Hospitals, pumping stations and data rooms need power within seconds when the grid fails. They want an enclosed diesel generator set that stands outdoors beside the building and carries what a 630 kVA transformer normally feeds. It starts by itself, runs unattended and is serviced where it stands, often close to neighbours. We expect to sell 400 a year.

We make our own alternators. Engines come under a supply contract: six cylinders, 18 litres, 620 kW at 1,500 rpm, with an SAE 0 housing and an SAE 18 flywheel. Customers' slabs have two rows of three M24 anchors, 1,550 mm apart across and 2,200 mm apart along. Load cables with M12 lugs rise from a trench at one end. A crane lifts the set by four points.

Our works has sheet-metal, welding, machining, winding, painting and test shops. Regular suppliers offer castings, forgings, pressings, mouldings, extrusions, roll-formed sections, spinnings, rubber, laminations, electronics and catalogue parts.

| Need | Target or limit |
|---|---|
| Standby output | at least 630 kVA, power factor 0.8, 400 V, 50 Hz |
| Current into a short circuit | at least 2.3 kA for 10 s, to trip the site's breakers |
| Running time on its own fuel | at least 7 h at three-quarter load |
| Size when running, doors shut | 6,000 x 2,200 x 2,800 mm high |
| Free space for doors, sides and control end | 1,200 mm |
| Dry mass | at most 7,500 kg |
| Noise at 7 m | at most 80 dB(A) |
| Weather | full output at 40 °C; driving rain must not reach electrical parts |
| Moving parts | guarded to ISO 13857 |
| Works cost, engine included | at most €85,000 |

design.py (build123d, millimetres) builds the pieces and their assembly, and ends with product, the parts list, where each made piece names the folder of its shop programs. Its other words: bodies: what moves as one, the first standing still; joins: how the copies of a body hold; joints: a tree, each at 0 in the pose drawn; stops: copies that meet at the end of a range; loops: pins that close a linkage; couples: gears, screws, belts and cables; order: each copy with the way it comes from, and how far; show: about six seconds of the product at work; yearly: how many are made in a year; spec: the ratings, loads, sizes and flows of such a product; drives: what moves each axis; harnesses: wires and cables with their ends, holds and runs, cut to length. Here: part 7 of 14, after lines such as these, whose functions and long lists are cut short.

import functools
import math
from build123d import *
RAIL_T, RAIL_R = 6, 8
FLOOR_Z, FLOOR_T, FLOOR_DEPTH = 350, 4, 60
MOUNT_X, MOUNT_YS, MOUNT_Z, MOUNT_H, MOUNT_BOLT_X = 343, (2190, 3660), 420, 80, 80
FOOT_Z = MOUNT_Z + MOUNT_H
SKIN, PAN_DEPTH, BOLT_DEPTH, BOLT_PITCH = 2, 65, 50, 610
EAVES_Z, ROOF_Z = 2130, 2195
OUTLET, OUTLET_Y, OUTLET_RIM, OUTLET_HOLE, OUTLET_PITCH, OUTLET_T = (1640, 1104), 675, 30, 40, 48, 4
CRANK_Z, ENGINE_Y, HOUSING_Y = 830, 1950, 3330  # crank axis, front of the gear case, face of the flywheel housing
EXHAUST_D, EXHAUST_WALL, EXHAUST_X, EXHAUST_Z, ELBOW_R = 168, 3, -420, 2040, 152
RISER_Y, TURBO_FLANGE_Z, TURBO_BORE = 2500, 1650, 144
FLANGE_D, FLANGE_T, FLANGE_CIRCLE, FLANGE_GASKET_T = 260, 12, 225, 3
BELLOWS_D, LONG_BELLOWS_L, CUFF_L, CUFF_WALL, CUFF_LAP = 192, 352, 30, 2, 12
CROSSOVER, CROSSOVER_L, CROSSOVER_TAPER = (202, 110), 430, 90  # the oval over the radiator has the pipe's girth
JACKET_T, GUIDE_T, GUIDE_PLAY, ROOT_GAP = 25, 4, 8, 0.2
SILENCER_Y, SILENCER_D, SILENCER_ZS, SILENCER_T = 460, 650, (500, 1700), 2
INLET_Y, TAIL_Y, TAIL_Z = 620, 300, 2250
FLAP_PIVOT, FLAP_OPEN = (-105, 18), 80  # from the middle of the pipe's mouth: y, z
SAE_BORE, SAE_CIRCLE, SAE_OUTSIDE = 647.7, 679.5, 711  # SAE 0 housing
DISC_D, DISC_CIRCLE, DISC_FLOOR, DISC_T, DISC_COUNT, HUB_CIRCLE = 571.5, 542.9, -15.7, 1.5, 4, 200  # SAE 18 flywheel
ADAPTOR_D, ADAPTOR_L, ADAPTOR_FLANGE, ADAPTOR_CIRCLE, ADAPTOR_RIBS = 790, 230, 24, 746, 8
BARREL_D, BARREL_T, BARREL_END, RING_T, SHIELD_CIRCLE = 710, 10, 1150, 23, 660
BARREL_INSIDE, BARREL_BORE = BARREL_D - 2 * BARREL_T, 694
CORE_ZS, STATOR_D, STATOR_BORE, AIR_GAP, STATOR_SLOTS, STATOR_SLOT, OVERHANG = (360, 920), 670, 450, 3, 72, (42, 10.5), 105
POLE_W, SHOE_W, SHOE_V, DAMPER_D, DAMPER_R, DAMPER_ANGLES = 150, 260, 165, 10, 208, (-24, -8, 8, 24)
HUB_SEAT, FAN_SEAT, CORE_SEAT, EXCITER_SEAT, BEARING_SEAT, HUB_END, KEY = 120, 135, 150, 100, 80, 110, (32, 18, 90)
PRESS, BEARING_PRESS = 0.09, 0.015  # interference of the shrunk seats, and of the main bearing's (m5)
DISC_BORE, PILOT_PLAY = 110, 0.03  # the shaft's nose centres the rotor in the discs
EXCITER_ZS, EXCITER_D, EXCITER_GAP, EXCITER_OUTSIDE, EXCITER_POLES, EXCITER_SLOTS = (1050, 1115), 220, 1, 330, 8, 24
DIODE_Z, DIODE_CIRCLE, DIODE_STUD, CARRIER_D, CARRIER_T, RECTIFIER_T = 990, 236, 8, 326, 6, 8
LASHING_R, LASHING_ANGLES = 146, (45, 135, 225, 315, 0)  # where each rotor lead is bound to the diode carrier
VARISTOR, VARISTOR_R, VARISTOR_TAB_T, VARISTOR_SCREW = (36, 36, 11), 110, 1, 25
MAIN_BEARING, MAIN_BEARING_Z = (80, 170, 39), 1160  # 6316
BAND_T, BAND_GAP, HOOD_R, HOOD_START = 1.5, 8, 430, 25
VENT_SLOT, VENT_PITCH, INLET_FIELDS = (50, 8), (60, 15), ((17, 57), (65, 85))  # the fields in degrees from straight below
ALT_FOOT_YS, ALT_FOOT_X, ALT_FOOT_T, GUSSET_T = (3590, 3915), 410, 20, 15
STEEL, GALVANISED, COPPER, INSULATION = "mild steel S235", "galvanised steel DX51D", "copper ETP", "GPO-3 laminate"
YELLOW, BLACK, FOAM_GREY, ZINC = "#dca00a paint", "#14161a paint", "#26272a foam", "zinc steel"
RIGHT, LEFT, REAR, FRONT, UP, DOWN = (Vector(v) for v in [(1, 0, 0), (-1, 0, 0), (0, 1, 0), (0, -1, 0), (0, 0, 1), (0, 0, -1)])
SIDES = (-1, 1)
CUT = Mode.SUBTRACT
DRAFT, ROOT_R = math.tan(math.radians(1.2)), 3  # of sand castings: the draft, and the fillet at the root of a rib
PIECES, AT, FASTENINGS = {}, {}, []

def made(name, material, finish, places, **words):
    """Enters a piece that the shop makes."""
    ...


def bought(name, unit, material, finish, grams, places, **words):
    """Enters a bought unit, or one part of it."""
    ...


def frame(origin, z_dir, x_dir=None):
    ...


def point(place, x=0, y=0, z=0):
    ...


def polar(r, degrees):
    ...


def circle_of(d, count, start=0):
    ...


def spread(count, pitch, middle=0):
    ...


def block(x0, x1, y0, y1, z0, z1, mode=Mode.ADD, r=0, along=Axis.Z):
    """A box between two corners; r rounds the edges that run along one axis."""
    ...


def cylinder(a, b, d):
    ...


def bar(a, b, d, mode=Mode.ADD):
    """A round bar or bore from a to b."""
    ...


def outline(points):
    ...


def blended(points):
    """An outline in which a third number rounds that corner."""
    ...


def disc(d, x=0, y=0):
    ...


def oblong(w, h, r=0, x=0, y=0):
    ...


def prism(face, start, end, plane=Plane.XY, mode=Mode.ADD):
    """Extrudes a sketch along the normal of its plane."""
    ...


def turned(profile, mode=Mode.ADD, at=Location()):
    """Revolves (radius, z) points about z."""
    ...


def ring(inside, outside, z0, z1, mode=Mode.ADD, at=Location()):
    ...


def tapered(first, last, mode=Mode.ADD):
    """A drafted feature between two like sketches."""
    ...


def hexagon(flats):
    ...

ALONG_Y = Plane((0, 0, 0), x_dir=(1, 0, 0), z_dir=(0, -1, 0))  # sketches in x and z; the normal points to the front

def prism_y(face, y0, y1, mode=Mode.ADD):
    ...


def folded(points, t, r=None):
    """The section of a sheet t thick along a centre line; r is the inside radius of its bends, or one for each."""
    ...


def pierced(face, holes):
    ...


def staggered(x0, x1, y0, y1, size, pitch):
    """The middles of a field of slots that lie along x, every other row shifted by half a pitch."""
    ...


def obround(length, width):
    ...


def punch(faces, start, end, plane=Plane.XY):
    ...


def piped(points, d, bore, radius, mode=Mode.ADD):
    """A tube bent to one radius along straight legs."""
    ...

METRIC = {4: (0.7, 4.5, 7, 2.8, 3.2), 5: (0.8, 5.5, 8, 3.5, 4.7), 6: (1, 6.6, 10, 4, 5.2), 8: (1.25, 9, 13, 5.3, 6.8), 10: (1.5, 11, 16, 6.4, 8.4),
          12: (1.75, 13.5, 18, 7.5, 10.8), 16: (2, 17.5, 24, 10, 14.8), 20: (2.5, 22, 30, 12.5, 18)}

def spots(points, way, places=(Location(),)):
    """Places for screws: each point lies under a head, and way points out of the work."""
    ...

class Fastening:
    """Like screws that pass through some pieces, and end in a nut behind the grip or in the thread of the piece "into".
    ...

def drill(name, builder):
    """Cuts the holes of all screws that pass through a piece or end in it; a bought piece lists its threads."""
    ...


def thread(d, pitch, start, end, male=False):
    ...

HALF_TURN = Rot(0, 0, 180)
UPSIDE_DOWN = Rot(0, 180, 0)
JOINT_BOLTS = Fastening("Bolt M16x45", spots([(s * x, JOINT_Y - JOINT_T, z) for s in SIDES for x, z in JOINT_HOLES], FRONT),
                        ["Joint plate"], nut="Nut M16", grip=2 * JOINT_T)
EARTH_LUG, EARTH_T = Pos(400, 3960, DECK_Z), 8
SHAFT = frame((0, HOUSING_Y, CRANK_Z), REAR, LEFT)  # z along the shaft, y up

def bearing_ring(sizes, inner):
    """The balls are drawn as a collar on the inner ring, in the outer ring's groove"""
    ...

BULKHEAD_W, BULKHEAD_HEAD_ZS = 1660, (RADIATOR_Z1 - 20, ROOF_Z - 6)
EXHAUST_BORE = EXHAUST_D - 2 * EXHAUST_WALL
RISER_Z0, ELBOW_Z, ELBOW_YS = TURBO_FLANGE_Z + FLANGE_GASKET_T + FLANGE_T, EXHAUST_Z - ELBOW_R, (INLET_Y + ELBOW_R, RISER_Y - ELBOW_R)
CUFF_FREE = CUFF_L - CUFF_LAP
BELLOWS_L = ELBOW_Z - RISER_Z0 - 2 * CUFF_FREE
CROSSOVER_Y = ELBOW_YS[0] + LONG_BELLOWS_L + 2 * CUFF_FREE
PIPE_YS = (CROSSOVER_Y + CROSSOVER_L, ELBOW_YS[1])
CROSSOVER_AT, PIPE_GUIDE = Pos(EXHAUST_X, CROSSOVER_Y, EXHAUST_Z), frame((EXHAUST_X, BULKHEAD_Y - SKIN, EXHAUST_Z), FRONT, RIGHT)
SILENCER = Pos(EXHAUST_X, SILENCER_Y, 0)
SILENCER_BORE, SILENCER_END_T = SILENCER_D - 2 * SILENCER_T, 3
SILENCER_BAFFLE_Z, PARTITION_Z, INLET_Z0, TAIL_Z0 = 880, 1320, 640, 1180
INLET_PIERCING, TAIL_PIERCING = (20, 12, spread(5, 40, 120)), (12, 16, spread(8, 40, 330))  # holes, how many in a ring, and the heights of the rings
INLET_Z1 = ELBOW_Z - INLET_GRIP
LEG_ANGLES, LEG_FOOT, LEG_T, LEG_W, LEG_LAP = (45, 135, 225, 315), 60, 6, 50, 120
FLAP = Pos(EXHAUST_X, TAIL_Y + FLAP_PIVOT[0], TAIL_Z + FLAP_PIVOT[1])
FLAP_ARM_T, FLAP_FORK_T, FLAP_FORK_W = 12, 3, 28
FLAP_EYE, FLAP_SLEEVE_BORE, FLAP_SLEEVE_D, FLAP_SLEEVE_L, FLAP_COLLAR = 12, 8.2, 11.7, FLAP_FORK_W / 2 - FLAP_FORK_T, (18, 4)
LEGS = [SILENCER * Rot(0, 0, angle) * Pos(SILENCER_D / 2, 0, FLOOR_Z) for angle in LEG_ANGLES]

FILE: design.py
@made("Bellows cuff", "stainless steel 304", "stainless steel",
      [AT[name][0] * Pos(0, 0, z) for name, length in (("Bellows", BELLOWS_L), ("Long bellows", LONG_BELLOWS_L)) for z in (-CUFF_FREE, length - CUFF_LAP)])
def make_bellows_cuff():
    with BuildPart() as part:
        ring(EXHAUST_D - 2 * CUFF_WALL, EXHAUST_D, 0, CUFF_L)
    return part.part


@bought("Exhaust elbow", "welding elbow 168 x 3, 90 degrees, short radius", STEEL, "#3b3633 paint", 2900,
        [frame((EXHAUST_X, y, ELBOW_Z), way.cross(UP), way) for y, way in zip(ELBOW_YS, (FRONT, REAR))])
def make_exhaust_elbow():
    with BuildPart() as part:
        revolve(Plane.XZ * pierced(disc(EXHAUST_D, ELBOW_R), [disc(EXHAUST_BORE, ELBOW_R)]), Axis.Z, 90)
    return part.part


def piercings(d, count, zs):
    """Places on the outside of a perforated tube, in staggered rings; z points outward."""
    return [frame((x, y, z), (x, y, 0)) for k, z in enumerate(zs) for x, y in circle_of(EXHAUST_D, count, (k % 2 + 0.5) * 180 / count)]


def exhaust_tube(length, piercing=None):
    with BuildPart() as part:
        ring(EXHAUST_BORE, EXHAUST_D, 0, length)
        if piercing:
            add([cylinder(point(place, z=1), point(place, z=-2 * EXHAUST_WALL), piercing[0]) for place in piercings(*piercing)], mode=CUT)
    return part.part


@made("Exhaust pipe", STEEL, "#3b3633 paint", [frame((EXHAUST_X, PIPE_YS[0], EXHAUST_Z), REAR)])
def make_exhaust_pipe():
    return exhaust_tube(PIPE_YS[1] - PIPE_YS[0])


def crossover_body(grow=0, beyond=0, mode=Mode.ADD):
    """From round to oval and back, along y. grow: how far its skin lies outside the crossover's; beyond: how far it runs on past both ends."""
    mouth = (EXHAUST_D + 1, EXHAUST_D)
    stations = [(0, mouth), (CROSSOVER_TAPER, CROSSOVER), (CROSSOVER_L - CROSSOVER_TAPER, CROSSOVER), (CROSSOVER_L, mouth)]
    if beyond:
        stations = [(-beyond, mouth), *stations, (CROSSOVER_L + beyond, mouth)]
    add(Solid.make_loft([(ALONG_Y.offset(-y) * obround(w + 2 * grow, h + 2 * grow)).outer_wire() for y, (w, h) in stations], ruled=True), mode=mode)


@made("Crossover half", "steel DC01", "#3b3633 paint", [CROSSOVER_AT * UPSIDE_DOWN, CROSSOVER_AT])
def make_crossover_half():
    """Two of them flatten the exhaust between radiator and roof seam, which leaves room for a full jacket and 15 of air on both sides."""
    with BuildPart() as part:
        crossover_body()
        crossover_body(-EXHAUST_WALL, mode=CUT)
        split(bisect_by=Plane.XY.offset(ROOT_GAP / 2))
    return part.part


@made("Pipe guide", "stainless steel 304", "stainless steel", [PIPE_GUIDE])
def make_pipe_guide():
    """A cradle: the crossover slides on it both ways, and is free to lift."""
    w, depth = CROSSOVER[0] + 2 * GUIDE_PLAY, EXHAUST_Z - BULKHEAD_HEAD_ZS[0]
    with BuildPart() as part:
        prism(oblong(330, depth, 10, y=-depth / 2), 0, GUIDE_T)
        prism(obround(w, CROSSOVER[1]), 0, GUIDE_T, mode=CUT)
        drill("Pipe guide", part)
    return part.part


LAGGING = "lagging blanket of glass cloth, quilted on 25 mm of glass fibre mat, with lacing wire, for 750 C"
JACKET_D, JACKET_CLEAR = EXHAUST_D + 2 * JACKET_T, 45  # it stops so far short of a flange, clear of the bolts


def elbow_jacket(way, folds):
    """Wrapped round pipe, elbow and bellows, and laced with stainless wire. With gas at 520 C its skin stays at about 100 C in the fan's draught.
    folds: the ends of its wider part, over the bellows."""
    with BuildPart() as part:
        piped(way, JACKET_D, EXHAUST_D, ELBOW_R)
        bar(*folds, BELLOWS_D + 2 * JACKET_T)
        bar(*folds, EXHAUST_D, CUT)
    return part.part


@bought("Exhaust jacket", f"{LAGGING}, for the riser", "fabric", "#35363a fabric", 4000, [Pos(EXHAUST_X, 0, 0)])
def make_exhaust_jacket():
    foot = (0, RISER_Y, RISER_Z0 + JACKET_CLEAR)
    blanket = elbow_jacket([(0, PIPE_YS[0], EXHAUST_Z), (0, RISER_Y, EXHAUST_Z), foot], (foot, (0, RISER_Y, ELBOW_Z - 1)))
    with BuildPart() as part:
        add(blanket)
        bar(foot, (0, RISER_Y, ELBOW_Z - CUFF_FREE), BELLOWS_D, CUT)
    return part.part


@bought("Crossover jacket", f"{LAGGING}, for the crossover", "fabric", "#35363a fabric", 1500, [CROSSOVER_AT])
def make_crossover_jacket():
    """Slit from below for the guide."""
    slit = PIPE_GUIDE.position.Y - CROSSOVER_Y
    with BuildPart() as part:
        crossover_body(JACKET_T)
        crossover_body(mode=CUT)
        block(-CROSSOVER[0], CROSSOVER[0], slit - GUIDE_T, slit, -CROSSOVER[1], 1, CUT)
    return part.part


@bought("Bellows jacket", f"{LAGGING}, for the long bellows", "fabric", "#35363a fabric", 2200, [Pos(EXHAUST_X, 0, 0)])
def make_bellows_jacket():
    ends = [Vector(0, y, EXHAUST_Z) for y in (ELBOW_YS[0], CROSSOVER_Y)]
    blanket = elbow_jacket([ends[1], (0, INLET_Y, EXHAUST_Z), (0, INLET_Y, INLET_Z1)], (ends[0] + REAR, ends[1]))
    with BuildPart() as part:
        add(blanket)
        bar(ends[0] + REAR * CUFF_FREE, ends[1] + FRONT * CUFF_FREE, BELLOWS_D, CUT)
        bar((0, INLET_Y, INLET_Z1), (0, INLET_Y, ELBOW_Z + JACKET_T), FLANGE_D, CUT)
    return part.part


@bought("Silencer jacket", "lagging blanket of coated glass cloth, quilted on 25 mm of glass fibre mat, with end caps, pipe sleeves and lacing wire", "fabric", "#6d6f72 fabric", 14500, [SILENCER])
def make_silencer_jacket():
    """Covers the shell, both its ends, the inlet's neck and the tail pipe up to the grille; it keeps the heat from the walls' foam and the roof's paint."""
    z0, z1 = SILENCER_ZS
    with BuildPart() as part:
        prism(disc(SILENCER_D + 2 * JACKET_T), z0 - JACKET_T, z1 + JACKET_T)
        for y, top in ((INLET_Y, INLET_Z1 - JACKET_CLEAR), (TAIL_Y, ROOF_Z + OUTLET_T)):
            ring(EXHAUST_D, JACKET_D, z1, top, at=Pos(0, y - SILENCER_Y))
            prism(disc(EXHAUST_D, 0, y - SILENCER_Y), z1, top, mode=CUT)
        prism(disc(SILENCER_D), z0, z1, mode=CUT)
        punch([Rot(0, 0, angle) * oblong(2 * LEG_T + 2, LEG_W + 2, x=SILENCER_D / 2) for angle in LEG_ANGLES], z0 - JACKET_T, z0 + LEG_LAP + 1)
    return part.part


@made("Silencer shell", STEEL, "#8c8e90 paint", [SILENCER * Pos(0, 0, SILENCER_ZS[0])])
def make_silencer_shell():
    with BuildPart() as part:
        ring(SILENCER_BORE, SILENCER_D, 0, SILENCER_ZS[1] - SILENCER_ZS[0])
    return part.part


def silencer_plate(d, holes):
    with BuildPart() as part:
        prism(pierced(disc(d), holes), 0, SILENCER_END_T)
    return part.part


INLET_AT, TAIL_AT = (0, INLET_Y - SILENCER_Y), (0, TAIL_Y - SILENCER_Y)


@made("Silencer bottom", STEEL, "#8c8e90 paint", [SILENCER * Pos(0, 0, SILENCER_ZS[0])])
def make_silencer_bottom():
    return silencer_plate(SILENCER_BORE, [disc(6)])  # lets condensate out


@made("Silencer baffle", STEEL, "#8c8e90 paint", [SILENCER * Pos(0, 0, SILENCER_BAFFLE_Z)])
def make_silencer_baffle():
    """The gas goes down the inlet tube into the lowest chamber, and rises through this baffle to the mouth of the tail pipe."""
    return silencer_plate(SILENCER_BORE, [disc(EXHAUST_D + 0.5, *INLET_AT)] + [disc(80, *polar(255, angle)) for angle in spread(11, 22, 270)])


@made("Silencer partition", STEEL, "#8c8e90 paint", [SILENCER * Pos(0, 0, PARTITION_Z)])
def make_silencer_partition():
    """Steadies both tubes, which slide in it, and carries the packing."""
    return silencer_plate(SILENCER_BORE, [disc(EXHAUST_D + 0.5, *at) for at in (INLET_AT, TAIL_AT)])


@bought("Silencer packing", "basalt wool mat 100 kg/m3, for 750 C", "mineral wool", "#8a8062 fabric", 10600, [SILENCER * Pos(0, 0, PARTITION_Z + SILENCER_END_T)])
def make_silencer_packing():
    """Fills the top chamber, round the perforated length of the tail pipe."""
    with BuildPart() as part:
        prism(pierced(disc(SILENCER_BORE - 1), [disc(EXHAUST_D + 0.5, *at) for at in (INLET_AT, TAIL_AT)]), 0, SILENCER_ZS[1] - PARTITION_Z - 2 * SILENCER_END_T)
    return part.part


@made("Silencer top", STEEL, "#8c8e90 paint", [SILENCER * Pos(0, 0, SILENCER_ZS[1] - SILENCER_END_T)])
def make_silencer_top():
    return silencer_plate(SILENCER_BORE, [disc(EXHAUST_D, *at) for at in (INLET_AT, TAIL_AT)])


@made("Inlet tube", STEEL, "#8c8e90 paint", [Pos(EXHAUST_X, INLET_Y, INLET_Z0)])
def make_inlet_tube():
    return exhaust_tube(INLET_Z1 - INLET_Z0, INLET_PIERCING)


@made("Tail pipe", STEEL, BLACK, [Pos(EXHAUST_X, TAIL_Y, TAIL_Z0)])
def make_tail_pipe():
    return exhaust_tube(TAIL_Z - TAIL_Z0, TAIL_PIERCING)


@made("Silencer leg", STEEL, "#8c8e90 paint", LEGS)
def make_silencer_leg():
    with BuildPart() as part:
        prism_y(folded([(-LEG_FOOT, LEG_T / 2), (LEG_T / 2, LEG_T / 2), (LEG_T / 2, SILENCER_ZS[0] - FLOOR_Z + LEG_LAP)], LEG_T, RAIL_R), -LEG_W / 2, LEG_W / 2)
        drill("Silencer leg", part)
    return part.part


FORK_BACK = -FLAP_PIVOT[0] - EXHAUST_D / 2  # from the pivot to the pipe
FORK_STOP = FORK_BACK - FLAP_FORK_T


@made("Flap fork", STEEL, BLACK, [FLAP])
def make_flap_fork():
    x, back, mouth = (FLAP_FORK_W - FLAP_FORK_T) / 2, FORK_BACK - FLAP_FORK_T / 2, -FLAP_PIVOT[1]
    with BuildPart() as part:
        prism(folded([(-x, -12), (-x, back), (x, back), (x, -12)], FLAP_FORK_T), mouth - 48, 12)
        block(-15, 15, FORK_STOP - 6, FORK_BACK, mouth - 1, 12, CUT)
        drill("Flap fork", part)
    return part.part


@made("Flap arm", STEEL, BLACK, [FLAP])
def make_flap_arm():
    """Its tail is the counterweight, and meets the fork when the flap stands open."""
    seat, top = SKIN - FLAP_PIVOT[1], 2289 - TAIL_Z - FLAP_PIVOT[1]
    tail = [(Rot(0, 0, -FLAP_OPEN) * Pos(FORK_STOP, -reach)).position for reach in (58, 24)]
    shape = [(-FLAP_PIVOT[0] + 20, seat), (-FLAP_PIVOT[0] + 20, seat + 8), (14, 14), (-14, 14), (-30, top), (-62, top), *((p.X, p.Y) for p in tail), (-8, -12), (12, -12), (24, seat)]
    with BuildPart() as part:
        prism(pierced(outline(shape), [disc(FLAP_EYE)]), -FLAP_ARM_T / 2, FLAP_ARM_T / 2, Plane.YZ)
    return part.part


@made("Flap sleeve", "stainless steel 304", "stainless steel", [FLAP * frame((s * FLAP_SLEEVE_L, 0, 0), LEFT * s) for s in SIDES])
def make_flap_sleeve():
    """The bolt clamps two of them end to end in the fork; the arm swings between their collars."""
    with BuildPart() as part:
        ring(FLAP_SLEEVE_BORE, FLAP_SLEEVE_D, 0, FLAP_SLEEVE_L)
        ring(FLAP_SLEEVE_BORE, FLAP_COLLAR[0], 0, FLAP_COLLAR[1])
    return part.part


@made("Flap disc", STEEL, BLACK, [Pos(EXHAUST_X, TAIL_Y, TAIL_Z)])
def make_flap_disc():
    with BuildPart() as part:
        prism(disc(EXHAUST_D + 4, 0, 2), 0, SKIN)
    return part.part


# =====================================================================================================================
# Alternator: four poles, one bearing, brushless. Its pieces are drawn on the shaft's axis, z from the flywheel housing.
# =====================================================================================================================
ROTOR_R = STATOR_BORE / 2 - AIR_GAP
HUB_Z0 = DISC_FLOOR + DISC_COUNT * DISC_T
CLAMP_T, SHIELD_T, CAP_T, FOOT_WEB_T = 8, 25, 10, 10
FRONT_RING_D, SHIELD_SPIGOT = ADAPTOR_D - 10, 630
SHIELD_Z1 = BARREL_END + SHIELD_T
BEARING_FLOAT, WAVE_T, WAVES = 3, 0.8, 6
BOSS_Z1 = MAIN_BEARING_Z + MAIN_BEARING[2] + BEARING_FLOAT

COLLAR_ZS = (CORE_ZS[1], DIODE_Z)
QUARTERS = [SHAFT * Rot(0, 0, 90 * k) for k in range(4)]
BAND_R, BAND_LUG = ADAPTOR_D / 2, 24
BAND_ZS = (4, ADAPTOR_L - 4)
ALT_FOOT_MID = sum(ALT_FOOT_YS) / 2
ALT_FEET = [Pos(0, ALT_FOOT_MID, FOOT_Z) * turn for turn in (HALF_TURN, Location())]
EARTH_TAB_X, EARTH_TAB, EARTH_HOLE = 300, (ALT_FOOT_YS[1], 4135, 520, 595), (4105, 550)  # x; y and z

HOUSING_BOLTS = Fastening("Bolt M12x45", spots([(*at, ADAPTOR_FLANGE) for at in circle_of(SAE_CIRCLE, 16, 11.25)], UP, [SHAFT]),
                          ["Adaptor"], ["Flywheel housing"], grip=ADAPTOR_FLANGE)
BARREL_BOLTS = Fastening("Bolt M12x45", spots([(*at, ADAPTOR_L - ADAPTOR_FLANGE) for at in circle_of(ADAPTOR_CIRCLE, 8)], DOWN, [SHAFT]), ["Adaptor"], ["Front ring"])
DISC_BOLTS = Fastening("Bolt M16x35", spots([(*at, HUB_Z0) for at in circle_of(DISC_CIRCLE, 6)], UP, [SHAFT]), ["Flex disc"], ["Crankshaft"], grip=DISC_COUNT * DISC_T)
HUB_BOLTS = Fastening("Bolt M16x45", spots([(*at, DISC_FLOOR - CLAMP_T) for at in circle_of(HUB_CIRCLE, 8, 22.5)], DOWN, [SHAFT]), ["Disc clamp", "Flex disc"], ["Coupling hub"])
SHIELD_SPOTS, HOIST_T, HOIST_EYE_R, HOIST_EYE_D = circle_of(SHIELD_CIRCLE, 8, 22.5), 12, 405, 36
SHIELD_BOLTS = Fastening("Bolt M12x45", spots([(*at, SHIELD_Z1) for at in SHIELD_SPOTS[4:]], UP, [SHAFT]), ["End shield"], ["Rear ring"])
HOIST_BOLTS = Fastening("Bolt M12x55", spots([(*at, SHIELD_Z1 + HOIST_T) for at in SHIELD_SPOTS[:4]], UP, [SHAFT]), ["Lifting lug", "End shield"], ["Rear ring"])
AIR_GUIDE_Z, AIR_GUIDE_T, AIR_GUIDE_BORE = ADAPTOR_L + 8, 5, 480
AIR_GUIDE_BOLTS = Fastening("Bolt M6x40", spots([(*at, ADAPTOR_L - ADAPTOR_FLANGE) for at in circle_of(666, 4, 10)], DOWN, [SHAFT]), ["Adaptor"], ["Air guide"])
CAP_BOLTS = Fastening("Bolt M8x25", spots([(*at, BOSS_Z1 + CAP_T) for at in circle_of(196, 4, 45)], UP, [SHAFT]), ["Bearing cap"], ["End shield"])
SCREEN_BOLTS = Fastening("Bolt M6x16", spots([(*at, SHIELD_Z1 + BAND_T) for at in circle_of(580, 4, 45)], UP, [SHAFT]), ["Inlet screen"], ["End shield"])
BAND_BOLTS = Fastening("Bolt M6x25", spots([(s * (BAND_R + BAND_LUG - 9), BAND_GAP / 2 + BAND_T, z) for s in SIDES for z in spread(2, 140, ADAPTOR_L / 2)], REAR, [SHAFT]),
                       ["Outlet band"], nut="Nut M6", grip=BAND_GAP + 2 * BAND_T)
DIODE_BOLTS = Fastening("Bolt M6x16", spots([(*at, DIODE_Z + CARRIER_T) for at in circle_of(140, 3, 30)], UP, [SHAFT]), ["Diode carrier"], ["Rotor shaft"])
RECTIFIERS = [SHAFT * turn * Pos(0, 0, DIODE_Z + CARRIER_T) for turn in (Location(), HALF_TURN)]  # plus and minus
RECTIFIER_BOLTS = Fastening("Bolt M6x16", spots([(*polar(DIODE_CIRCLE / 2, angle), -CARRIER_T) for angle in (20, 160)], DOWN, RECTIFIERS),
                            ["Diode carrier"], ["Rectifier plate"], grip=CARRIER_T)
VARISTORS = [plate * Pos(VARISTOR_R, 0, RECTIFIER_T) for plate in RECTIFIERS]
VARISTOR_SCREWS = Fastening("Pan screw M5x8", spots([(0, s * VARISTOR_SCREW, VARISTOR_TAB_T) for s in SIDES], UP, VARISTORS), ["Varistor"], ["Rectifier plate"], grip=VARISTOR_TAB_T)
EARTH_BOLT = Fastening("Bolt M12x30", spots([(EARTH_TAB_X + EARTH_T, *EARTH_HOLE)], RIGHT), ["Earth tab"], nut="Metal lock nut M12", grip=EARTH_T)


def vents(radius, wall, start, end, z0, z1):
    """Slots round a shell, between two angles. They are cut in the flat, so their ends point to the axis. The ends are square"""
    (length, width), mid = VENT_SLOT, radius - wall / 2
    angle = math.degrees(length / mid)
    slot = Rot(0, 0, -angle / 2) * Solid.revolve(Plane.XZ * oblong(wall + 4, width, x=mid), angle, Axis.Z)
    field = staggered(math.radians(start) * radius, math.radians(end) * radius, z0, z1, VENT_SLOT, VENT_PITCH)
    add([Pos(0, 0, z) * Rot(0, 0, math.degrees(arc / radius)) * slot for arc, z in field], mode=CUT, clean=False)


ADAPTOR_BORES, SPIGOT_PLAY = (616, 640), 0.1
POSTS = [Rot(0, 0, 360 * (k + 0.5) / ADAPTOR_RIBS) * Pos(ADAPTOR_D / 2 - 21, 0) for k in range(ADAPTOR_RIBS)]


def spigot(d, face, height):
    """The profile of a spigot for a bore d, from its chamfered tip to its shoulder."""
    r = (d - SPIGOT_PLAY) / 2
    return [(r - 1, face + height), (r, face + height - math.copysign(1, height)), (r, face)]


ENGINE_SPIGOT, BARREL_SPIGOT = spigot(SAE_BORE, 0, -6), spigot(BARREL_BORE, ADAPTOR_L, 8)  # SAE 0 spigot


POST_SIZE, EYE_BOLT_D = (34, 44), 20
EYE_BOLT_SPOTS = spots([(POST_SIZE[0] / 2, 0, ADAPTOR_L - ADAPTOR_FLANGE - 30)], RIGHT, POSTS[1:3])


@made("Adaptor", "cast iron", YELLOW, [SHAFT])
def make_adaptor():
    """Two flanges on posts, between which the cooling air leaves. The two top posts are tapped for eye bolts, under the band."""
    with BuildPart() as part:
        for bore, nose, inner in zip(ADAPTOR_BORES, (ENGINE_SPIGOT, BARREL_SPIGOT), (ADAPTOR_FLANGE, ADAPTOR_L - ADAPTOR_FLANGE)):
            turned([(bore / 2, nose[0][1]), *nose, (ADAPTOR_D / 2, nose[-1][1]), (ADAPTOR_D / 2, inner), (bore / 2, inner)])
        add([place * Pos(0, 0, ADAPTOR_FLANGE) * Solid.extrude(oblong(*POST_SIZE, 8), UP * (ADAPTOR_L - 2 * ADAPTOR_FLANGE)) for place in POSTS])
        fillet(part.edges(Select.LAST).filter_by(Plane.XY), ROOT_R)
        add([cylinder(spot.position, point(spot, z=-POST_SIZE[0]), EYE_BOLT_D) for spot in EYE_BOLT_SPOTS], mode=CUT)
        drill("Adaptor", part)
    return part.part


@made("Air guide", STEEL, ZINC, [SHAFT * Pos(0, 0, AIR_GUIDE_Z)])
def make_air_guide():
    """Shrouds the rotor fan's blades and parts its outlet from its eye, so that it draws through the core and the ducts behind it."""
    with BuildPart() as part:
        ring(AIR_GUIDE_BORE, BARREL_BORE - 1, 0, AIR_GUIDE_T)
        drill("Air guide", part)
    return part.part


def arch(radius, start, tail):
    """The section of a sheet that is rolled over the shaft to that inside radius, from an angle on the right to the same on the left.
    tail: the corner and the tip of a fold at each end."""
    right = [*tail[::-1], (0, (radius + BAND_T / 2) / math.sin(math.radians(start)))]
    return folded(right + [(-x, y) for x, y in tail], BAND_T, [BAND_T, radius, BAND_T])


@made("Outlet band", GALVANISED, YELLOW, [SHAFT, SHAFT * HALF_TURN])
def make_outlet_band():
    """Half a slotted band, with a lug at each end. Bolts across the gap draw both halves tight on the adaptor."""
    lug, start = (BAND_GAP + BAND_T) / 2, 2.5
    x, y = polar(BAND_R + BAND_T / 2, start)
    with BuildPart() as part:
        prism(arch(BAND_R, start, [(x + (y - lug) * y / x, lug), (BAND_R + BAND_LUG, lug)]), *BAND_ZS)
        drill("Outlet band", part)
        vents(BAND_R + BAND_T, BAND_T, 6, 174, ADAPTOR_FLANGE + 2, ADAPTOR_L - ADAPTOR_FLANGE - 2)
    return part.part


@made("Drip hood", GALVANISED, YELLOW, [SHAFT])
def make_drip_hood():
    """Keeps drips out of the top of the band. Its returns stand on the band."""
    start = HOOD_START + 2
    tail = [(Rot(0, 0, start) * Pos(r, -15)).position for r in (HOOD_R, BAND_R + BAND_T - 0.25)]
    with BuildPart() as part:
        prism(arch(HOOD_R - BAND_T / 2, start, [(p.X, p.Y) for p in tail]), *BAND_ZS)
    return part.part


STATOR_PIN = (20, 30)  # from below into a land of the core
STATOR_PIN_SPOTS = spots([(0, -BARREL_D / 2, z) for z in spread(4, 130, sum(CORE_ZS) / 2)], FRONT)


def stator_pins():
    return [cylinder(spot.position, point(spot, z=-STATOR_PIN[1] - 5), STATOR_PIN[0]) for spot in STATOR_PIN_SPOTS]


@bought("Stator pin", "ISO2338 20x30", STEEL, "steel", 72, [SHAFT * spot * UPSIDE_DOWN for spot in STATOR_PIN_SPOTS])
def make_stator_pin():
    """Four of them hold the 32 kN m of a short circuit, with 23 kN each. A weld round the outer end fills its chamfer and keeps it in."""
    with BuildPart() as part:
        prism(disc(STATOR_PIN[0]), 0, STATOR_PIN[1])
        chamfer(part.edges().filter_by(GeomType.CIRCLE), 2)
    return part.part


def barrel_shell():
    with BuildPart() as part:
        ring(BARREL_INSIDE, BARREL_D, ADAPTOR_L, BARREL_END)
        prism(disc(BARREL_BORE), ADAPTOR_L, CORE_ZS[1], mode=CUT)
        add(Rot(0, 0, 65) * Solid.revolve(Plane.XZ * oblong(40, 120, x=BARREL_D / 2, y=CORE_ZS[1] + 90), 50, Axis.Z), mode=CUT)  # way for the stator leads
        for s in SIDES:
            for field in INLET_FIELDS:
                vents(BARREL_D / 2, BARREL_T, *sorted(270 + s * angle for angle in field), CORE_ZS[1] + 7, BARREL_END - RING_T - 25)
    return part.part


@made("Barrel", STEEL, YELLOW, [SHAFT])
def make_barrel():
    """Bore, faces and the rear ring's seat are cut in one set-up, after the frame is welded and stress relieved.
    The stator is pressed in up to the end of the bore, and pinned."""
    with BuildPart() as part:
        add(barrel_shell())
        add(stator_pins(), mode=CUT)
        drill("Barrel", part)
    return part.part


@made("Front ring", STEEL, YELLOW, [SHAFT])
def make_front_ring():
    with BuildPart() as part:
        ring(BARREL_D, FRONT_RING_D, ADAPTOR_L, ADAPTOR_L + RING_T)
        drill("Front ring", part)
    return part.part


@made("Rear ring", STEEL, YELLOW, [SHAFT])
def make_rear_ring():
    with BuildPart() as part:
        ring(SHIELD_SPIGOT, BARREL_INSIDE, BARREL_END - RING_T, BARREL_END)
        drill("Rear ring", part)
    return part.part


def under_barrel(z):
    """How far from the middle the barrel's skin lies, at a height over the feet."""
    return math.sqrt((BARREL_D / 2) ** 2 - (CRANK_Z - FOOT_Z - z) ** 2)


@made("Foot plate", STEEL, YELLOW, ALT_FEET)
def make_foot_plate():
    half = (ALT_FOOT_YS[1] - ALT_FOOT_YS[0]) / 2
    with BuildPart() as part:
        block(under_barrel(ALT_FOOT_T), ALT_FOOT_X, -half, half, 0, ALT_FOOT_T)
        prism(disc(METRIC[16][1], MOUNT_X), 0, ALT_FOOT_T, mode=CUT)  # for the transport pallet
        drill("Foot plate", part)
    return part.part


@made("Foot gusset", STEEL, YELLOW, [foot * Pos(0, y, 0) for foot in ALT_FEET for y in spread(2, ALT_FOOT_YS[1] - ALT_FOOT_YS[0] - GUSSET_T)])
def make_foot_gusset():
    high = 200
    with BuildPart() as part:
        prism_y(outline([(under_barrel(ALT_FOOT_T) + 12, ALT_FOOT_T), (ALT_FOOT_X, ALT_FOOT_T), (ALT_FOOT_X, 35), (under_barrel(high) + 15, high), (190, high)]),
                -GUSSET_T / 2, GUSSET_T / 2)
        prism_y(disc(BARREL_D, 0, CRANK_Z - FOOT_Z), -GUSSET_T, GUSSET_T, CUT)
    return part.part


@made("Foot web", STEEL, YELLOW, ALT_FEET)
def make_foot_web():
    half, high = (ALT_FOOT_YS[1] - ALT_FOOT_YS[0]) / 2 - GUSSET_T, 105
    with BuildPart() as part:
        block(under_barrel(high), under_barrel(high) + FOOT_WEB_T, -half, half, ALT_FOOT_T, high)
    return part.part


@made("Earth tab", STEEL, YELLOW, [Pos(EARTH_TAB_X, 0, 0)])
def make_earth_tab():
    with BuildPart() as part:
        block(0, EARTH_T, *EARTH_TAB)
        fillet(part.edges().filter_by(Axis.X).group_by(Axis.Y)[-1], 20)
        drill("Earth tab", part)
    return part.part


def slot_ring(count, radius, depth, width):
    """Winding slots that run outward from a radius; inward if the depth is negative."""
    return [Rot(0, 0, 360 * k / count) * oblong(abs(depth), width, x=radius + depth / 2) for k in range(count)]


def stator_lands(d):
    """Eight lands hold the core in the barrel; the cooling air passes between them."""
    land = Plane.XZ * oblong(d - STATOR_D, CORE_ZS[1] - CORE_ZS[0], x=STATOR_D / 2, y=sum(CORE_ZS) / 2)
    add([Rot(0, 0, 45 * k - 5) * Solid.revolve(land, 10, Axis.Z) for k in range(8)])


def stator_stack(stock=0):
    """stock: what is ground off the lands."""
    ring(STATOR_BORE, STATOR_D, *CORE_ZS)
    stator_lands(BARREL_BORE + PRESS + stock)
    punch(slot_ring(STATOR_SLOTS, STATOR_BORE / 2 + 3, *STATOR_SLOT) + slot_ring(STATOR_SLOTS, STATOR_BORE / 2 - 1, 4, 4), *CORE_ZS)


LAND_R = (BARREL_BORE + PRESS) / 2
LAND_LEAD = [(LAND_R, CORE_ZS[1] - 15), (LAND_R - 0.3, CORE_ZS[1])]  # leads the core into the barrel


@made("Stator core", "electrical steel M400-50A", "#8a2f22 paint", [SHAFT])
def make_stator_core():
    with BuildPart() as part:
        stator_stack()
        turned([*LAND_LEAD, *((LAND_R + 1, z) for _, z in LAND_LEAD[::-1])], CUT)
        add(stator_pins(), mode=CUT)
    return part.part


WINDING_R, ARMATURE_OVERHANG = STATOR_BORE / 2 + 75, 28


def end_windings(r0, r1, zs, overhang, corner):
    for face, s in zip(zs, SIDES):
        section = oblong(r1 - r0, overhang - 10, 0, (r0 + r1) / 2, face + s * (overhang + 10) / 2)
        add(Solid.revolve(Plane.XZ * section.chamfer_2d(corner, corner, section.vertices()), 360, Axis.Z))


@made("Stator winding", "copper winding", "copper", [SHAFT])
def make_stator_winding():
    """Three phases in star, 12 turns in series on four paths. An auxiliary winding of six turns in the same slots feeds the regulator. It spans a third of a pole,
    so the field's third harmonic raises it with the current: 80 V idle, 100 V at rated load, 160 V in a short circuit."""
    with BuildPart() as part:
        end_windings(STATOR_BORE / 2 + 1.5, WINDING_R, CORE_ZS, OVERHANG, 13)
        add([Solid.extrude(Pos(0, 0, CORE_ZS[0] - 35) * slot, UP * (CORE_ZS[1] - CORE_ZS[0] + 70)) for slot in slot_ring(STATOR_SLOTS, STATOR_BORE / 2 + 3, *STATOR_SLOT)])
    return part.part


ROTOR_FAN_ZS, KEY_SUNK, KEY_PROUD, KEYWAY_W, LEAD_IN = (HUB_END + 1, 230), 11, 7.4, KEY[0] + 0.04, 1.5
KEY_SEATS = [(HUB_SEAT / 2 - KEY_SUNK, 8), (FAN_SEAT / 2 - KEY_SUNK, HUB_END + 15)]  # floor and start of each keyway in the shaft
SHAFT_STEPS = [(DISC_BORE - PILOT_PLAY, DISC_FLOOR - CLAMP_T, HUB_Z0 + 2),
               (HUB_SEAT + PRESS, HUB_Z0 + 2, HUB_END), (FAN_SEAT + PRESS, HUB_END, ROTOR_FAN_ZS[1]), (CORE_SEAT - 5, ROTOR_FAN_ZS[1], CORE_ZS[0] - 10),
               (CORE_SEAT + PRESS, CORE_ZS[0] - 10, CORE_ZS[1]), (170, *COLLAR_ZS), (EXCITER_SEAT + 8, DIODE_Z, EXCITER_ZS[0]),
               (EXCITER_SEAT + PRESS, *EXCITER_ZS), (EXCITER_SEAT - 4, EXCITER_ZS[1], MAIN_BEARING_Z), (BEARING_SEAT + BEARING_PRESS, MAIN_BEARING_Z, MAIN_BEARING_Z + MAIN_BEARING[2])]
SHAFT_SEATS = [SHAFT_STEPS[k] for k in (0, 1, 2, 4, 7, 9)]


def shaft_profile(stock=0):
    """Each step has a chamfer at the end from which its part goes on. stock: what is ground off the seats."""
    points = []
    for d, z0, z1 in SHAFT_STEPS:
        r, lead = (size + stock * ((d, z0, z1) in SHAFT_SEATS) for size in (d / 2, LEAD_IN))
        points += [(r - lead, z0), (r, z0 + lead), (r, z1)] if z1 <= CORE_ZS[1] else [(r, z0), (r, z1 - lead), (r - lead, z1)]
    return points


@made("Rotor shaft", "steel C45", "steel", [SHAFT])
def make_rotor_shaft():
    with BuildPart() as part:
        turned([(0, SHAFT_STEPS[0][1]), *shaft_profile(), (0, SHAFT_STEPS[-1][2])])
        for floor, start in KEY_SEATS:
            prism_y(Pos(0, start + KEY[2] / 2) * Rot(0, 0, 90) * obround(KEY[2], KEY[0]), floor, HUB_SEAT, CUT)
        drill("Rotor shaft", part)
    return part.part


@bought("Hub key", "parallel key DIN 6885 A 32x18x90", "steel C45", "steel", 380, [SHAFT * Pos(0, floor, start + KEY[2] / 2) for floor, start in KEY_SEATS])
def make_hub_key():
    with BuildPart() as part:
        prism_y(Rot(0, 0, 90) * obround(KEY[2], KEY[0]), 0, KEY[1])
    return part.part


HUB_FLANGE_R, HUB_NECK_R = 125, 92
HUB_BACK = [(HUB_FLANGE_R, HUB_Z0 + 42), (HUB_NECK_R, HUB_Z0 + 55), (HUB_NECK_R, HUB_END)]
HUB_BORE = [(HUB_SEAT / 2 + LEAD_IN, HUB_END), (HUB_SEAT / 2, HUB_END - LEAD_IN), (HUB_SEAT / 2, HUB_Z0)]


@made("Coupling hub", "ductile iron", "blackened steel", [SHAFT])
def make_coupling_hub():
    with BuildPart() as part:
        turned([(HUB_FLANGE_R, HUB_Z0), *HUB_BACK, *HUB_BORE])
        block(-KEYWAY_W / 2, KEYWAY_W / 2, 0, HUB_SEAT / 2 + KEY_PROUD, HUB_Z0, HUB_END, CUT)
        drill("Coupling hub", part)
    return part.part


@made("Flex disc", "structural steel S355", "steel", [SHAFT * Pos(0, 0, DISC_FLOOR + DISC_T * k) for k in range(DISC_COUNT)])
def make_flex_disc():
    """Its rim is centred by the flywheel's recess, and its bore centres the shaft."""
    with BuildPart() as part:
        ring(DISC_BORE, DISC_D - SPIGOT_PLAY, 0, DISC_T)  # SAE 18 disc
        drill("Flex disc", part)
    return part.part


@made("Disc clamp", STEEL, ZINC, [SHAFT * Pos(0, 0, DISC_FLOOR - CLAMP_T)])
def make_disc_clamp():
    with BuildPart() as part:
        ring(150, 250, 0, CLAMP_T)
        drill("Disc clamp", part)
    return part.part


ROTOR_FAN_R = 300


def rotor_fan_casting(stock=0):
    """A back plate with twelve drafted blades. stock: what the lathe takes off the bore, the hub's end and the rim."""
    z0, z1, tip, bore = ROTOR_FAN_ZS[0], ROTOR_FAN_ZS[1] + stock, ROTOR_FAN_R + stock, FAN_SEAT / 2 - stock
    with BuildPart() as blade:
        prism_y(blended([(130, z0 + 5), (ROTOR_FAN_R - 5, z0 + 5), (ROTOR_FAN_R - 8, ROTOR_FAN_ZS[1] - 1, 6), (AIR_GUIDE_BORE / 2 - 10, ROTOR_FAN_ZS[1] - 1, 30),
                         (132, z0 + 40, 6)]), -10, 10)
        tapered(*(Pos(0, 0, z0 + z) * oblong(2 * ROTOR_FAN_R, 10 - 2 * DRAFT * z) for z in (0, 125)), mode=Mode.INTERSECT)
    with BuildPart() as casting:
        lean = DRAFT * bool(stock)
        turned([(bore - lean * (z1 - z0), z0), (tip + 8 * lean, z0), (tip, z0 + 8), (95, z0 + 13, 16), (92, z1), (bore, z1)])
        add([Rot(0, 0, 30 * k + 15) * blade.part for k in range(12)])
        fillet(casting.edges(Select.NEW), ROOT_R)
    return casting.part


@made("Rotor fan", "aluminium A356", "aluminium", [SHAFT])
def make_rotor_fan():
    """Keyed, and shut in between the shaft's shoulder and the hub, since aluminium loses its shrink fit as it warms."""
    with BuildPart() as part:
        add(rotor_fan_casting())
        block(-KEYWAY_W / 2, KEYWAY_W / 2, 0, FAN_SEAT / 2 + KEY_PROUD, *ROTOR_FAN_ZS, CUT)
    return part.part


def pole_shoe(v):
    """The part of a pole that lies above v."""
    tip = math.sqrt(ROTOR_R**2 - (SHOE_W / 2) ** 2)
    a, b = Vector(-SHOE_W / 2, tip), Vector(SHOE_W / 2, tip)
    return Face(Wire([Edge.make_three_point_arc(a, (0, ROTOR_R), b), *Wire.make_polygon([b, (SHOE_W / 2, v), (-SHOE_W / 2, v), a], close=False).edges()]))


DAMPER_ATS = [polar(DAMPER_R, 90 + angle) for angle in DAMPER_ANGLES]
LINER_T, POLE_COLLAR_T, POLE_ROOT_V = 1, 1.5, POLE_W / 2 + 22
DAMPER_END_T, COIL_R, COIL_STEPS = 8, 5, [(23, 101, 126), (48, 126, SHOE_V - POLE_COLLAR_T)]  # build, from and to
COIL_BAR, WEDGE_WALL = (60, 20), 5
COIL_BAR_SLOT = oblong(COIL_BAR[0] + 0.4, COIL_BAR[1] + 0.2, y=SHOE_V + COIL_BAR[1] / 2 - 0.1)
COIL_OVERHANG, COIL_FLANK, COIL_FOOT = COIL_R + COIL_STEPS[1][0], POLE_W / 2 + COIL_STEPS[1][0] + 2 * LINER_T, COIL_STEPS[1][1] + LINER_T


@made("Rotor core", "electrical steel M800-65A", "#8a2f22 paint", [SHAFT])
def make_rotor_core():
    with BuildPart() as part:
        for k in range(4):
            prism(Rot(0, 0, 90 * k) * oblong(POLE_W, SHOE_V, y=SHOE_V / 2), *CORE_ZS)
            prism(Rot(0, 0, 90 * k) * pierced(pole_shoe(SHOE_V), [disc(DAMPER_D + 0.1, *at) for at in DAMPER_ATS]), *CORE_ZS)
            prism(Rot(0, 0, 90 * k) * COIL_BAR_SLOT, *CORE_ZS, mode=CUT)
        prism(oblong(2 * POLE_ROOT_V, 2 * POLE_ROOT_V), *CORE_ZS)
        prism(disc(CORE_SEAT), *CORE_ZS, mode=CUT)
    return part.part


def round_pole(build, v0, v1, mode=Mode.ADD):
    half, end = POLE_W / 2 + LINER_T + build, COIL_R + build
    block(-half, half, v0, v1, CORE_ZS[0] - end, CORE_ZS[1] + end, mode, r=end, along=Axis.Y)


@made("Pole liner", "insulation winding", "#d9cfae plastic", QUARTERS)
def make_pole_liner():
    """Aramid paper, wound round the pole and packed out at its ends to the wire's bending radius."""
    with BuildPart() as part:
        round_pole(0, POLE_ROOT_V, SHOE_V)
        block(-POLE_W / 2, POLE_W / 2, 0, SHOE_V, *CORE_ZS, CUT)
    return part.part


@made("Pole collar", "aramid paper", "#d9cfae plastic", [quarter * frame((0, SHOE_V, sum(CORE_ZS) / 2), FRONT, RIGHT * s) for quarter in QUARTERS for s in SIDES])
def make_pole_collar():
    """Half a washer, pushed on from one end. It parts the coil from shoe, damper plate and support bar."""
    half = (CORE_ZS[1] - CORE_ZS[0]) / 2
    with BuildPart() as part:
        prism(blended([(-COIL_FLANK, 0), (COIL_FLANK, 0), *((s * COIL_FLANK, half + COIL_OVERHANG + 3, COIL_OVERHANG) for s in SIDES[::-1])]), 0, POLE_COLLAR_T)
        prism(oblong(POLE_W + 2 * LINER_T, 2 * (half + COIL_R), COIL_R), 0, POLE_COLLAR_T, mode=CUT)
    return part.part


def pole_coil():
    """Wound on the pole's liner in two steps, to clear its neighbours. It starts at its tail on the +x side."""
    with BuildPart() as part:
        for step in COIL_STEPS:
            round_pole(*step)
        round_pole(0, 0, SHOE_V, CUT)
    return part.part


@made("Field coil", "copper winding", "copper", QUARTERS[::2])
def make_field_coil():
    """Wound anticlockwise, seen from the shoe: a north pole."""
    return pole_coil()


@made("Reverse field coil", "copper winding", "copper", QUARTERS[1::2])
def make_reverse_field_coil():
    """Wound clockwise: a south pole."""
    return pole_coil()


WEDGE_HALF = [(COIL_FOOT, COIL_FLANK), (SHOE_V, COIL_FLANK), (SHOE_V, SHOE_W / 2 + 2)]
WEDGE_SECTION = WEDGE_HALF + [(y, x) for x, y in WEDGE_HALF[::-1]]
WEDGE_DUCT = [(COIL_FLANK + WEDGE_WALL + x, COIL_FLANK + WEDGE_WALL + y) for x, y in ((0, 0), (26, 0), (26, 4), (4, 26), (0, 26))]


@made("Wedge liner", "aramid paper", "#d9cfae plastic", [quarter * Pos(0, 0, CORE_ZS[0]) for quarter in QUARTERS])
def make_wedge_liner():
    """A folded strip between a wedge and its two coils, longer than the wedge at both ends."""
    flank, top = COIL_FLANK - LINER_T / 2, SHOE_V - POLE_COLLAR_T
    with BuildPart() as part:
        prism(folded([(top, flank), (flank, flank), (flank, top)], LINER_T, COIL_FOOT - COIL_FLANK), -COIL_R, CORE_ZS[1] - CORE_ZS[0] + COIL_R)
    return part.part


@made("Coil wedge", "aluminium 6063-T6", "aluminium", [quarter * Pos(0, 0, CORE_ZS[0]) for quarter in QUARTERS])
def make_coil_wedge():
    """A hollow V-block, driven in under the tips of two shoes before the rotor is varnished. Through its liner it bears on both coils
    and takes their sideways pull, 34 kN each at 20% overspeed; the cooling air passes through it."""
    with BuildPart() as part:
        prism(pierced(outline(WEDGE_SECTION), [outline(WEDGE_DUCT)]), 0, CORE_ZS[1] - CORE_ZS[0])
    return part.part


@made("Coil support bar", "structural steel S355", "steel", [quarter * Pos(0, SHOE_V + COIL_BAR[1] / 2, CORE_ZS[0] - COIL_OVERHANG) for quarter in QUARTERS])
def make_coil_support_bar():
    """Runs through a shoe and holds down the coil's end turns."""
    with BuildPart() as part:
        prism(oblong(*COIL_BAR), 0, CORE_ZS[1] - CORE_ZS[0] + 2 * COIL_OVERHANG)
    return part.part


@made("Damper bar", COPPER, "copper", [quarter * Pos(*at, CORE_ZS[0] - DAMPER_END_T) for quarter in QUARTERS for at in DAMPER_ATS])
def make_damper_bar():
    with BuildPart() as part:
        prism(disc(DAMPER_D), 0, CORE_ZS[1] - CORE_ZS[0] + 2 * DAMPER_END_T)
    return part.part


@made("Damper plate", COPPER, "copper", [quarter * Pos(0, 0, z) for quarter in QUARTERS for z in (CORE_ZS[0] - DAMPER_END_T, CORE_ZS[1])])
def make_damper_plate():
    with BuildPart() as part:
        prism(pierced(pole_shoe(SHOE_V), [disc(DAMPER_D + 0.1, *at) for at in DAMPER_ATS]), 0, DAMPER_END_T)
        prism(COIL_BAR_SLOT, 0, DAMPER_END_T, mode=CUT)
    return part.part


EXCITER_SLOT = slot_ring(EXCITER_SLOTS, EXCITER_D / 2 - 2, -24, 11)
EXCITER_BORE, EXCITER_YOKE, EXCITER_POLE_W, EXCITER_BUILD, EXCITER_COIL_TOP = EXCITER_D + 2 * EXCITER_GAP, 296, 48, 18, 141


@made("Exciter armature", "electrical steel M400-50A", "#8a2f22 paint", [SHAFT])
def make_exciter_armature():
    with BuildPart() as part:
        ring(EXCITER_SEAT, EXCITER_D, *EXCITER_ZS)
        punch(EXCITER_SLOT + slot_ring(EXCITER_SLOTS, EXCITER_D / 2 + 1, -3, 3), *EXCITER_ZS)
    return part.part


@made("Armature winding", "copper winding", "copper", [SHAFT])
def make_armature_winding():
    with BuildPart() as part:
        end_windings(EXCITER_D / 2 - 34, EXCITER_D / 2 - 1.5, EXCITER_ZS, ARMATURE_OVERHANG, 3)
        add([Solid.extrude(Pos(0, 0, EXCITER_ZS[0] - 17) * slot, UP * (EXCITER_ZS[1] - EXCITER_ZS[0] + 34)) for slot in EXCITER_SLOT])
    return part.part


@made("Exciter field core", "electrical steel M800-65A", "#8a2f22 paint", [SHAFT])
def make_exciter_field_core():
    with BuildPart() as part:
        ring(EXCITER_YOKE, EXCITER_OUTSIDE + PRESS, *EXCITER_ZS)
        for k in range(EXCITER_POLES):
            turn = Rot(0, 0, 360 * k / EXCITER_POLES)
            prism(turn * oblong(EXCITER_POLE_W, 50, y=EXCITER_YOKE / 2 - 20), *EXCITER_ZS)
            prism(turn * oblong(66, 14, y=EXCITER_BORE / 2 - 1), *EXCITER_ZS)
        prism(disc(EXCITER_BORE), *EXCITER_ZS, mode=CUT)
    return part.part


@made("Exciter field coil", "copper winding", "copper", [SHAFT * Rot(0, 0, 360 * k / EXCITER_POLES) for k in range(EXCITER_POLES)])
def make_exciter_field_coil():
    half, build = EXCITER_POLE_W / 2, EXCITER_BUILD
    with BuildPart() as part:
        block(-half - build, half + build, EXCITER_BORE / 2 + 7, EXCITER_COIL_TOP, EXCITER_ZS[0] - build, EXCITER_ZS[1] + build, r=build, along=Axis.Y)
        block(-half, half, 0, EXCITER_YOKE, *EXCITER_ZS, CUT)
    return part.part


DIODE_ATS = [polar(DIODE_CIRCLE / 2, angle) for angle in spread(3, 40, 90)]


@made("Diode carrier", "G10 laminate", "#7f9a5a plastic", [SHAFT * Pos(0, 0, DIODE_Z)])
def make_diode_carrier():
    """The rotor leads are bound to its rim with glass tape, through pairs of holes."""
    with BuildPart() as part:
        ring(EXCITER_SEAT + 8.2, CARRIER_D, 0, CARRIER_T)
        punch([disc(5, *polar(r, angle)) for r in spread(2, 13, LASHING_R) for angle in LASHING_ANGLES], 0, CARRIER_T)
        punch([disc(12, s * x, s * y) for x, y in DIODE_ATS for s in SIDES], 0, CARRIER_T)  # room for the diodes' studs
        drill("Diode carrier", part)
    return part.part


@made("Rectifier plate", "aluminium 5052-H32", "aluminium", RECTIFIERS, threads=[thread(DIODE_STUD, 1.25, (*at, RECTIFIER_T), (*at, 0)) for at in DIODE_ATS])
def make_rectifier_plate():
    """Cools three diodes, and is one pole of the turning bridge."""
    with BuildPart() as part:
        ring(DIODE_CIRCLE - 60, DIODE_CIRCLE + 30, 0, RECTIFIER_T)
        block(-DIODE_CIRCLE, DIODE_CIRCLE, -DIODE_CIRCLE, 10, 0, RECTIFIER_T, CUT)
        punch([disc(DIODE_STUD, *at) for at in DIODE_ATS], 0, RECTIFIER_T)
        drill("Rectifier plate", part)
    return part.part


@bought("Diode", "stud diode 70 A 1200 V, M8, three with the cathode and three with the anode on the stud", "copper", "nickel", 25,
        [plate * frame((*at, RECTIFIER_T), UP, (*at, 0)) for plate in RECTIFIERS for at in DIODE_ATS],
        threads=[thread(DIODE_STUD, 1.25, (0, 0, 0), (0, 0, -11), male=True)])
def make_diode():
    with BuildPart() as part:
        prism(disc(DIODE_STUD), -11, 0)
        prism(hexagon(17), 0, 4)
        prism(disc(14), 4, 11)
        block(-3, 3, -0.5, 0.5, 11, 20)
    return part.part


@bought("Varistor", "surge suppressor for rotating rectifiers: metal oxide varistor 320 V, clamps at 840 V, 640 J, potted, with two screw tabs", "copper", "#1f4f9c plastic", 45, VARISTORS)
def make_varistor():
    """One bridges each gap between the plus and the minus plate. They take the reverse field current of a fault, well under the diodes' 1200 V."""
    with BuildPart() as part:
        prism(Rot(0, 0, 90) * obround(2 * VARISTOR_SCREW + 12, 12), 0, VARISTOR_TAB_T)
        prism(oblong(*VARISTOR[:2], 4), 0, VARISTOR[2])
        drill("Varistor", part)
    return part.part


@bought("Main bearing inner", "ball bearing 6316-2RS C3, sealed and greased for life", "bearing steel 100Cr6", "steel", 1300, [SHAFT * Pos(0, 0, MAIN_BEARING_Z)])
def make_main_bearing_inner():
    return bearing_ring(MAIN_BEARING, True)


@bought("Main bearing outer", "ball bearing 6316-2RS C3, sealed and greased for life", "bearing steel 100Cr6", "steel", 2400, [SHAFT * Pos(0, 0, MAIN_BEARING_Z)])
def make_main_bearing_outer():
    return bearing_ring(MAIN_BEARING, False)


@bought("Wave washer", "wave washer 170 x 154 x 0.8, for bearing 6316", "spring steel", "blackened steel", 26, [SHAFT * Pos(0, 0, BOSS_Z1 - BEARING_FLOAT)], flexible=True)
def make_wave_washer():
    rise, steps = BEARING_FLOAT + 0.2 - WAVE_T, 4 * WAVES
    sections = [Rot(0, 0, 360 * k / steps) * (Plane.XZ * oblong(8, WAVE_T, x=MAIN_BEARING[1] / 2 - 4.1, y=WAVE_T / 2 + rise * (k % 4 > 1))) for k in range(steps + 1)]
    with BuildPart() as part:
        add([Solid.make_loft([a.outer_wire(), b.outer_wire()], ruled=True) for a, b in zip(sections, sections[1:])])
    return part.part


SHIELD_WINDOW_RS, SHIELD_WEB_Z, SHIELD_NOSE = (200, 272), BARREL_END + 4, spigot(SHIELD_SPIGOT, BARREL_END, -8)
SHIELD_SEAT_R = MAIN_BEARING[1] / 2 + 0.015
SHIELD_SEAT = [(SHIELD_SEAT_R + 1, BOSS_Z1), (SHIELD_SEAT_R, BOSS_Z1 - 2), (SHIELD_SEAT_R, SHIELD_WEB_Z + 2), (SHIELD_SEAT_R + 1, SHIELD_WEB_Z)]
FIELD_SEAT = [(EXCITER_OUTSIDE / 2 - 8, SHIELD_WEB_Z), (EXCITER_OUTSIDE / 2 - 8, EXCITER_ZS[1]), *((EXCITER_OUTSIDE / 2, z) for z in EXCITER_ZS[::-1])]
SHIELD_DISH = [(EXCITER_OUTSIDE / 2 + 16, EXCITER_ZS[0]), (EXCITER_OUTSIDE / 2 + 20, SHIELD_WEB_Z, 8), (295, SHIELD_WEB_Z, 6), (297, SHIELD_NOSE[0][1])]
SHIELD_BACK = [(BARREL_D / 2, BARREL_END), (BARREL_D / 2, SHIELD_Z1), (114, SHIELD_Z1), (112, BOSS_Z1)]


def shield_windows():
    """Six drafted windows let the cooling air in."""
    def window(z):
        grow = DRAFT * (SHIELD_Z1 - z)
        rim = pierced(disc(2 * (SHIELD_WINDOW_RS[1] + grow)), [disc(2 * (SHIELD_WINDOW_RS[0] - grow))])
        face = (rim & Pos(0, 58 - 2 * grow) * outline([(0, 0), polar(400, 60), polar(400, 120)])).face()
        return Pos(0, 0, z) * face.fillet_2d(12 + grow, face.vertices())

    for k in range(6):
        tapered(*(Rot(0, 0, 60 * k) * window(z) for z in (SHIELD_WEB_Z - 1, SHIELD_Z1 + 10)), mode=CUT)
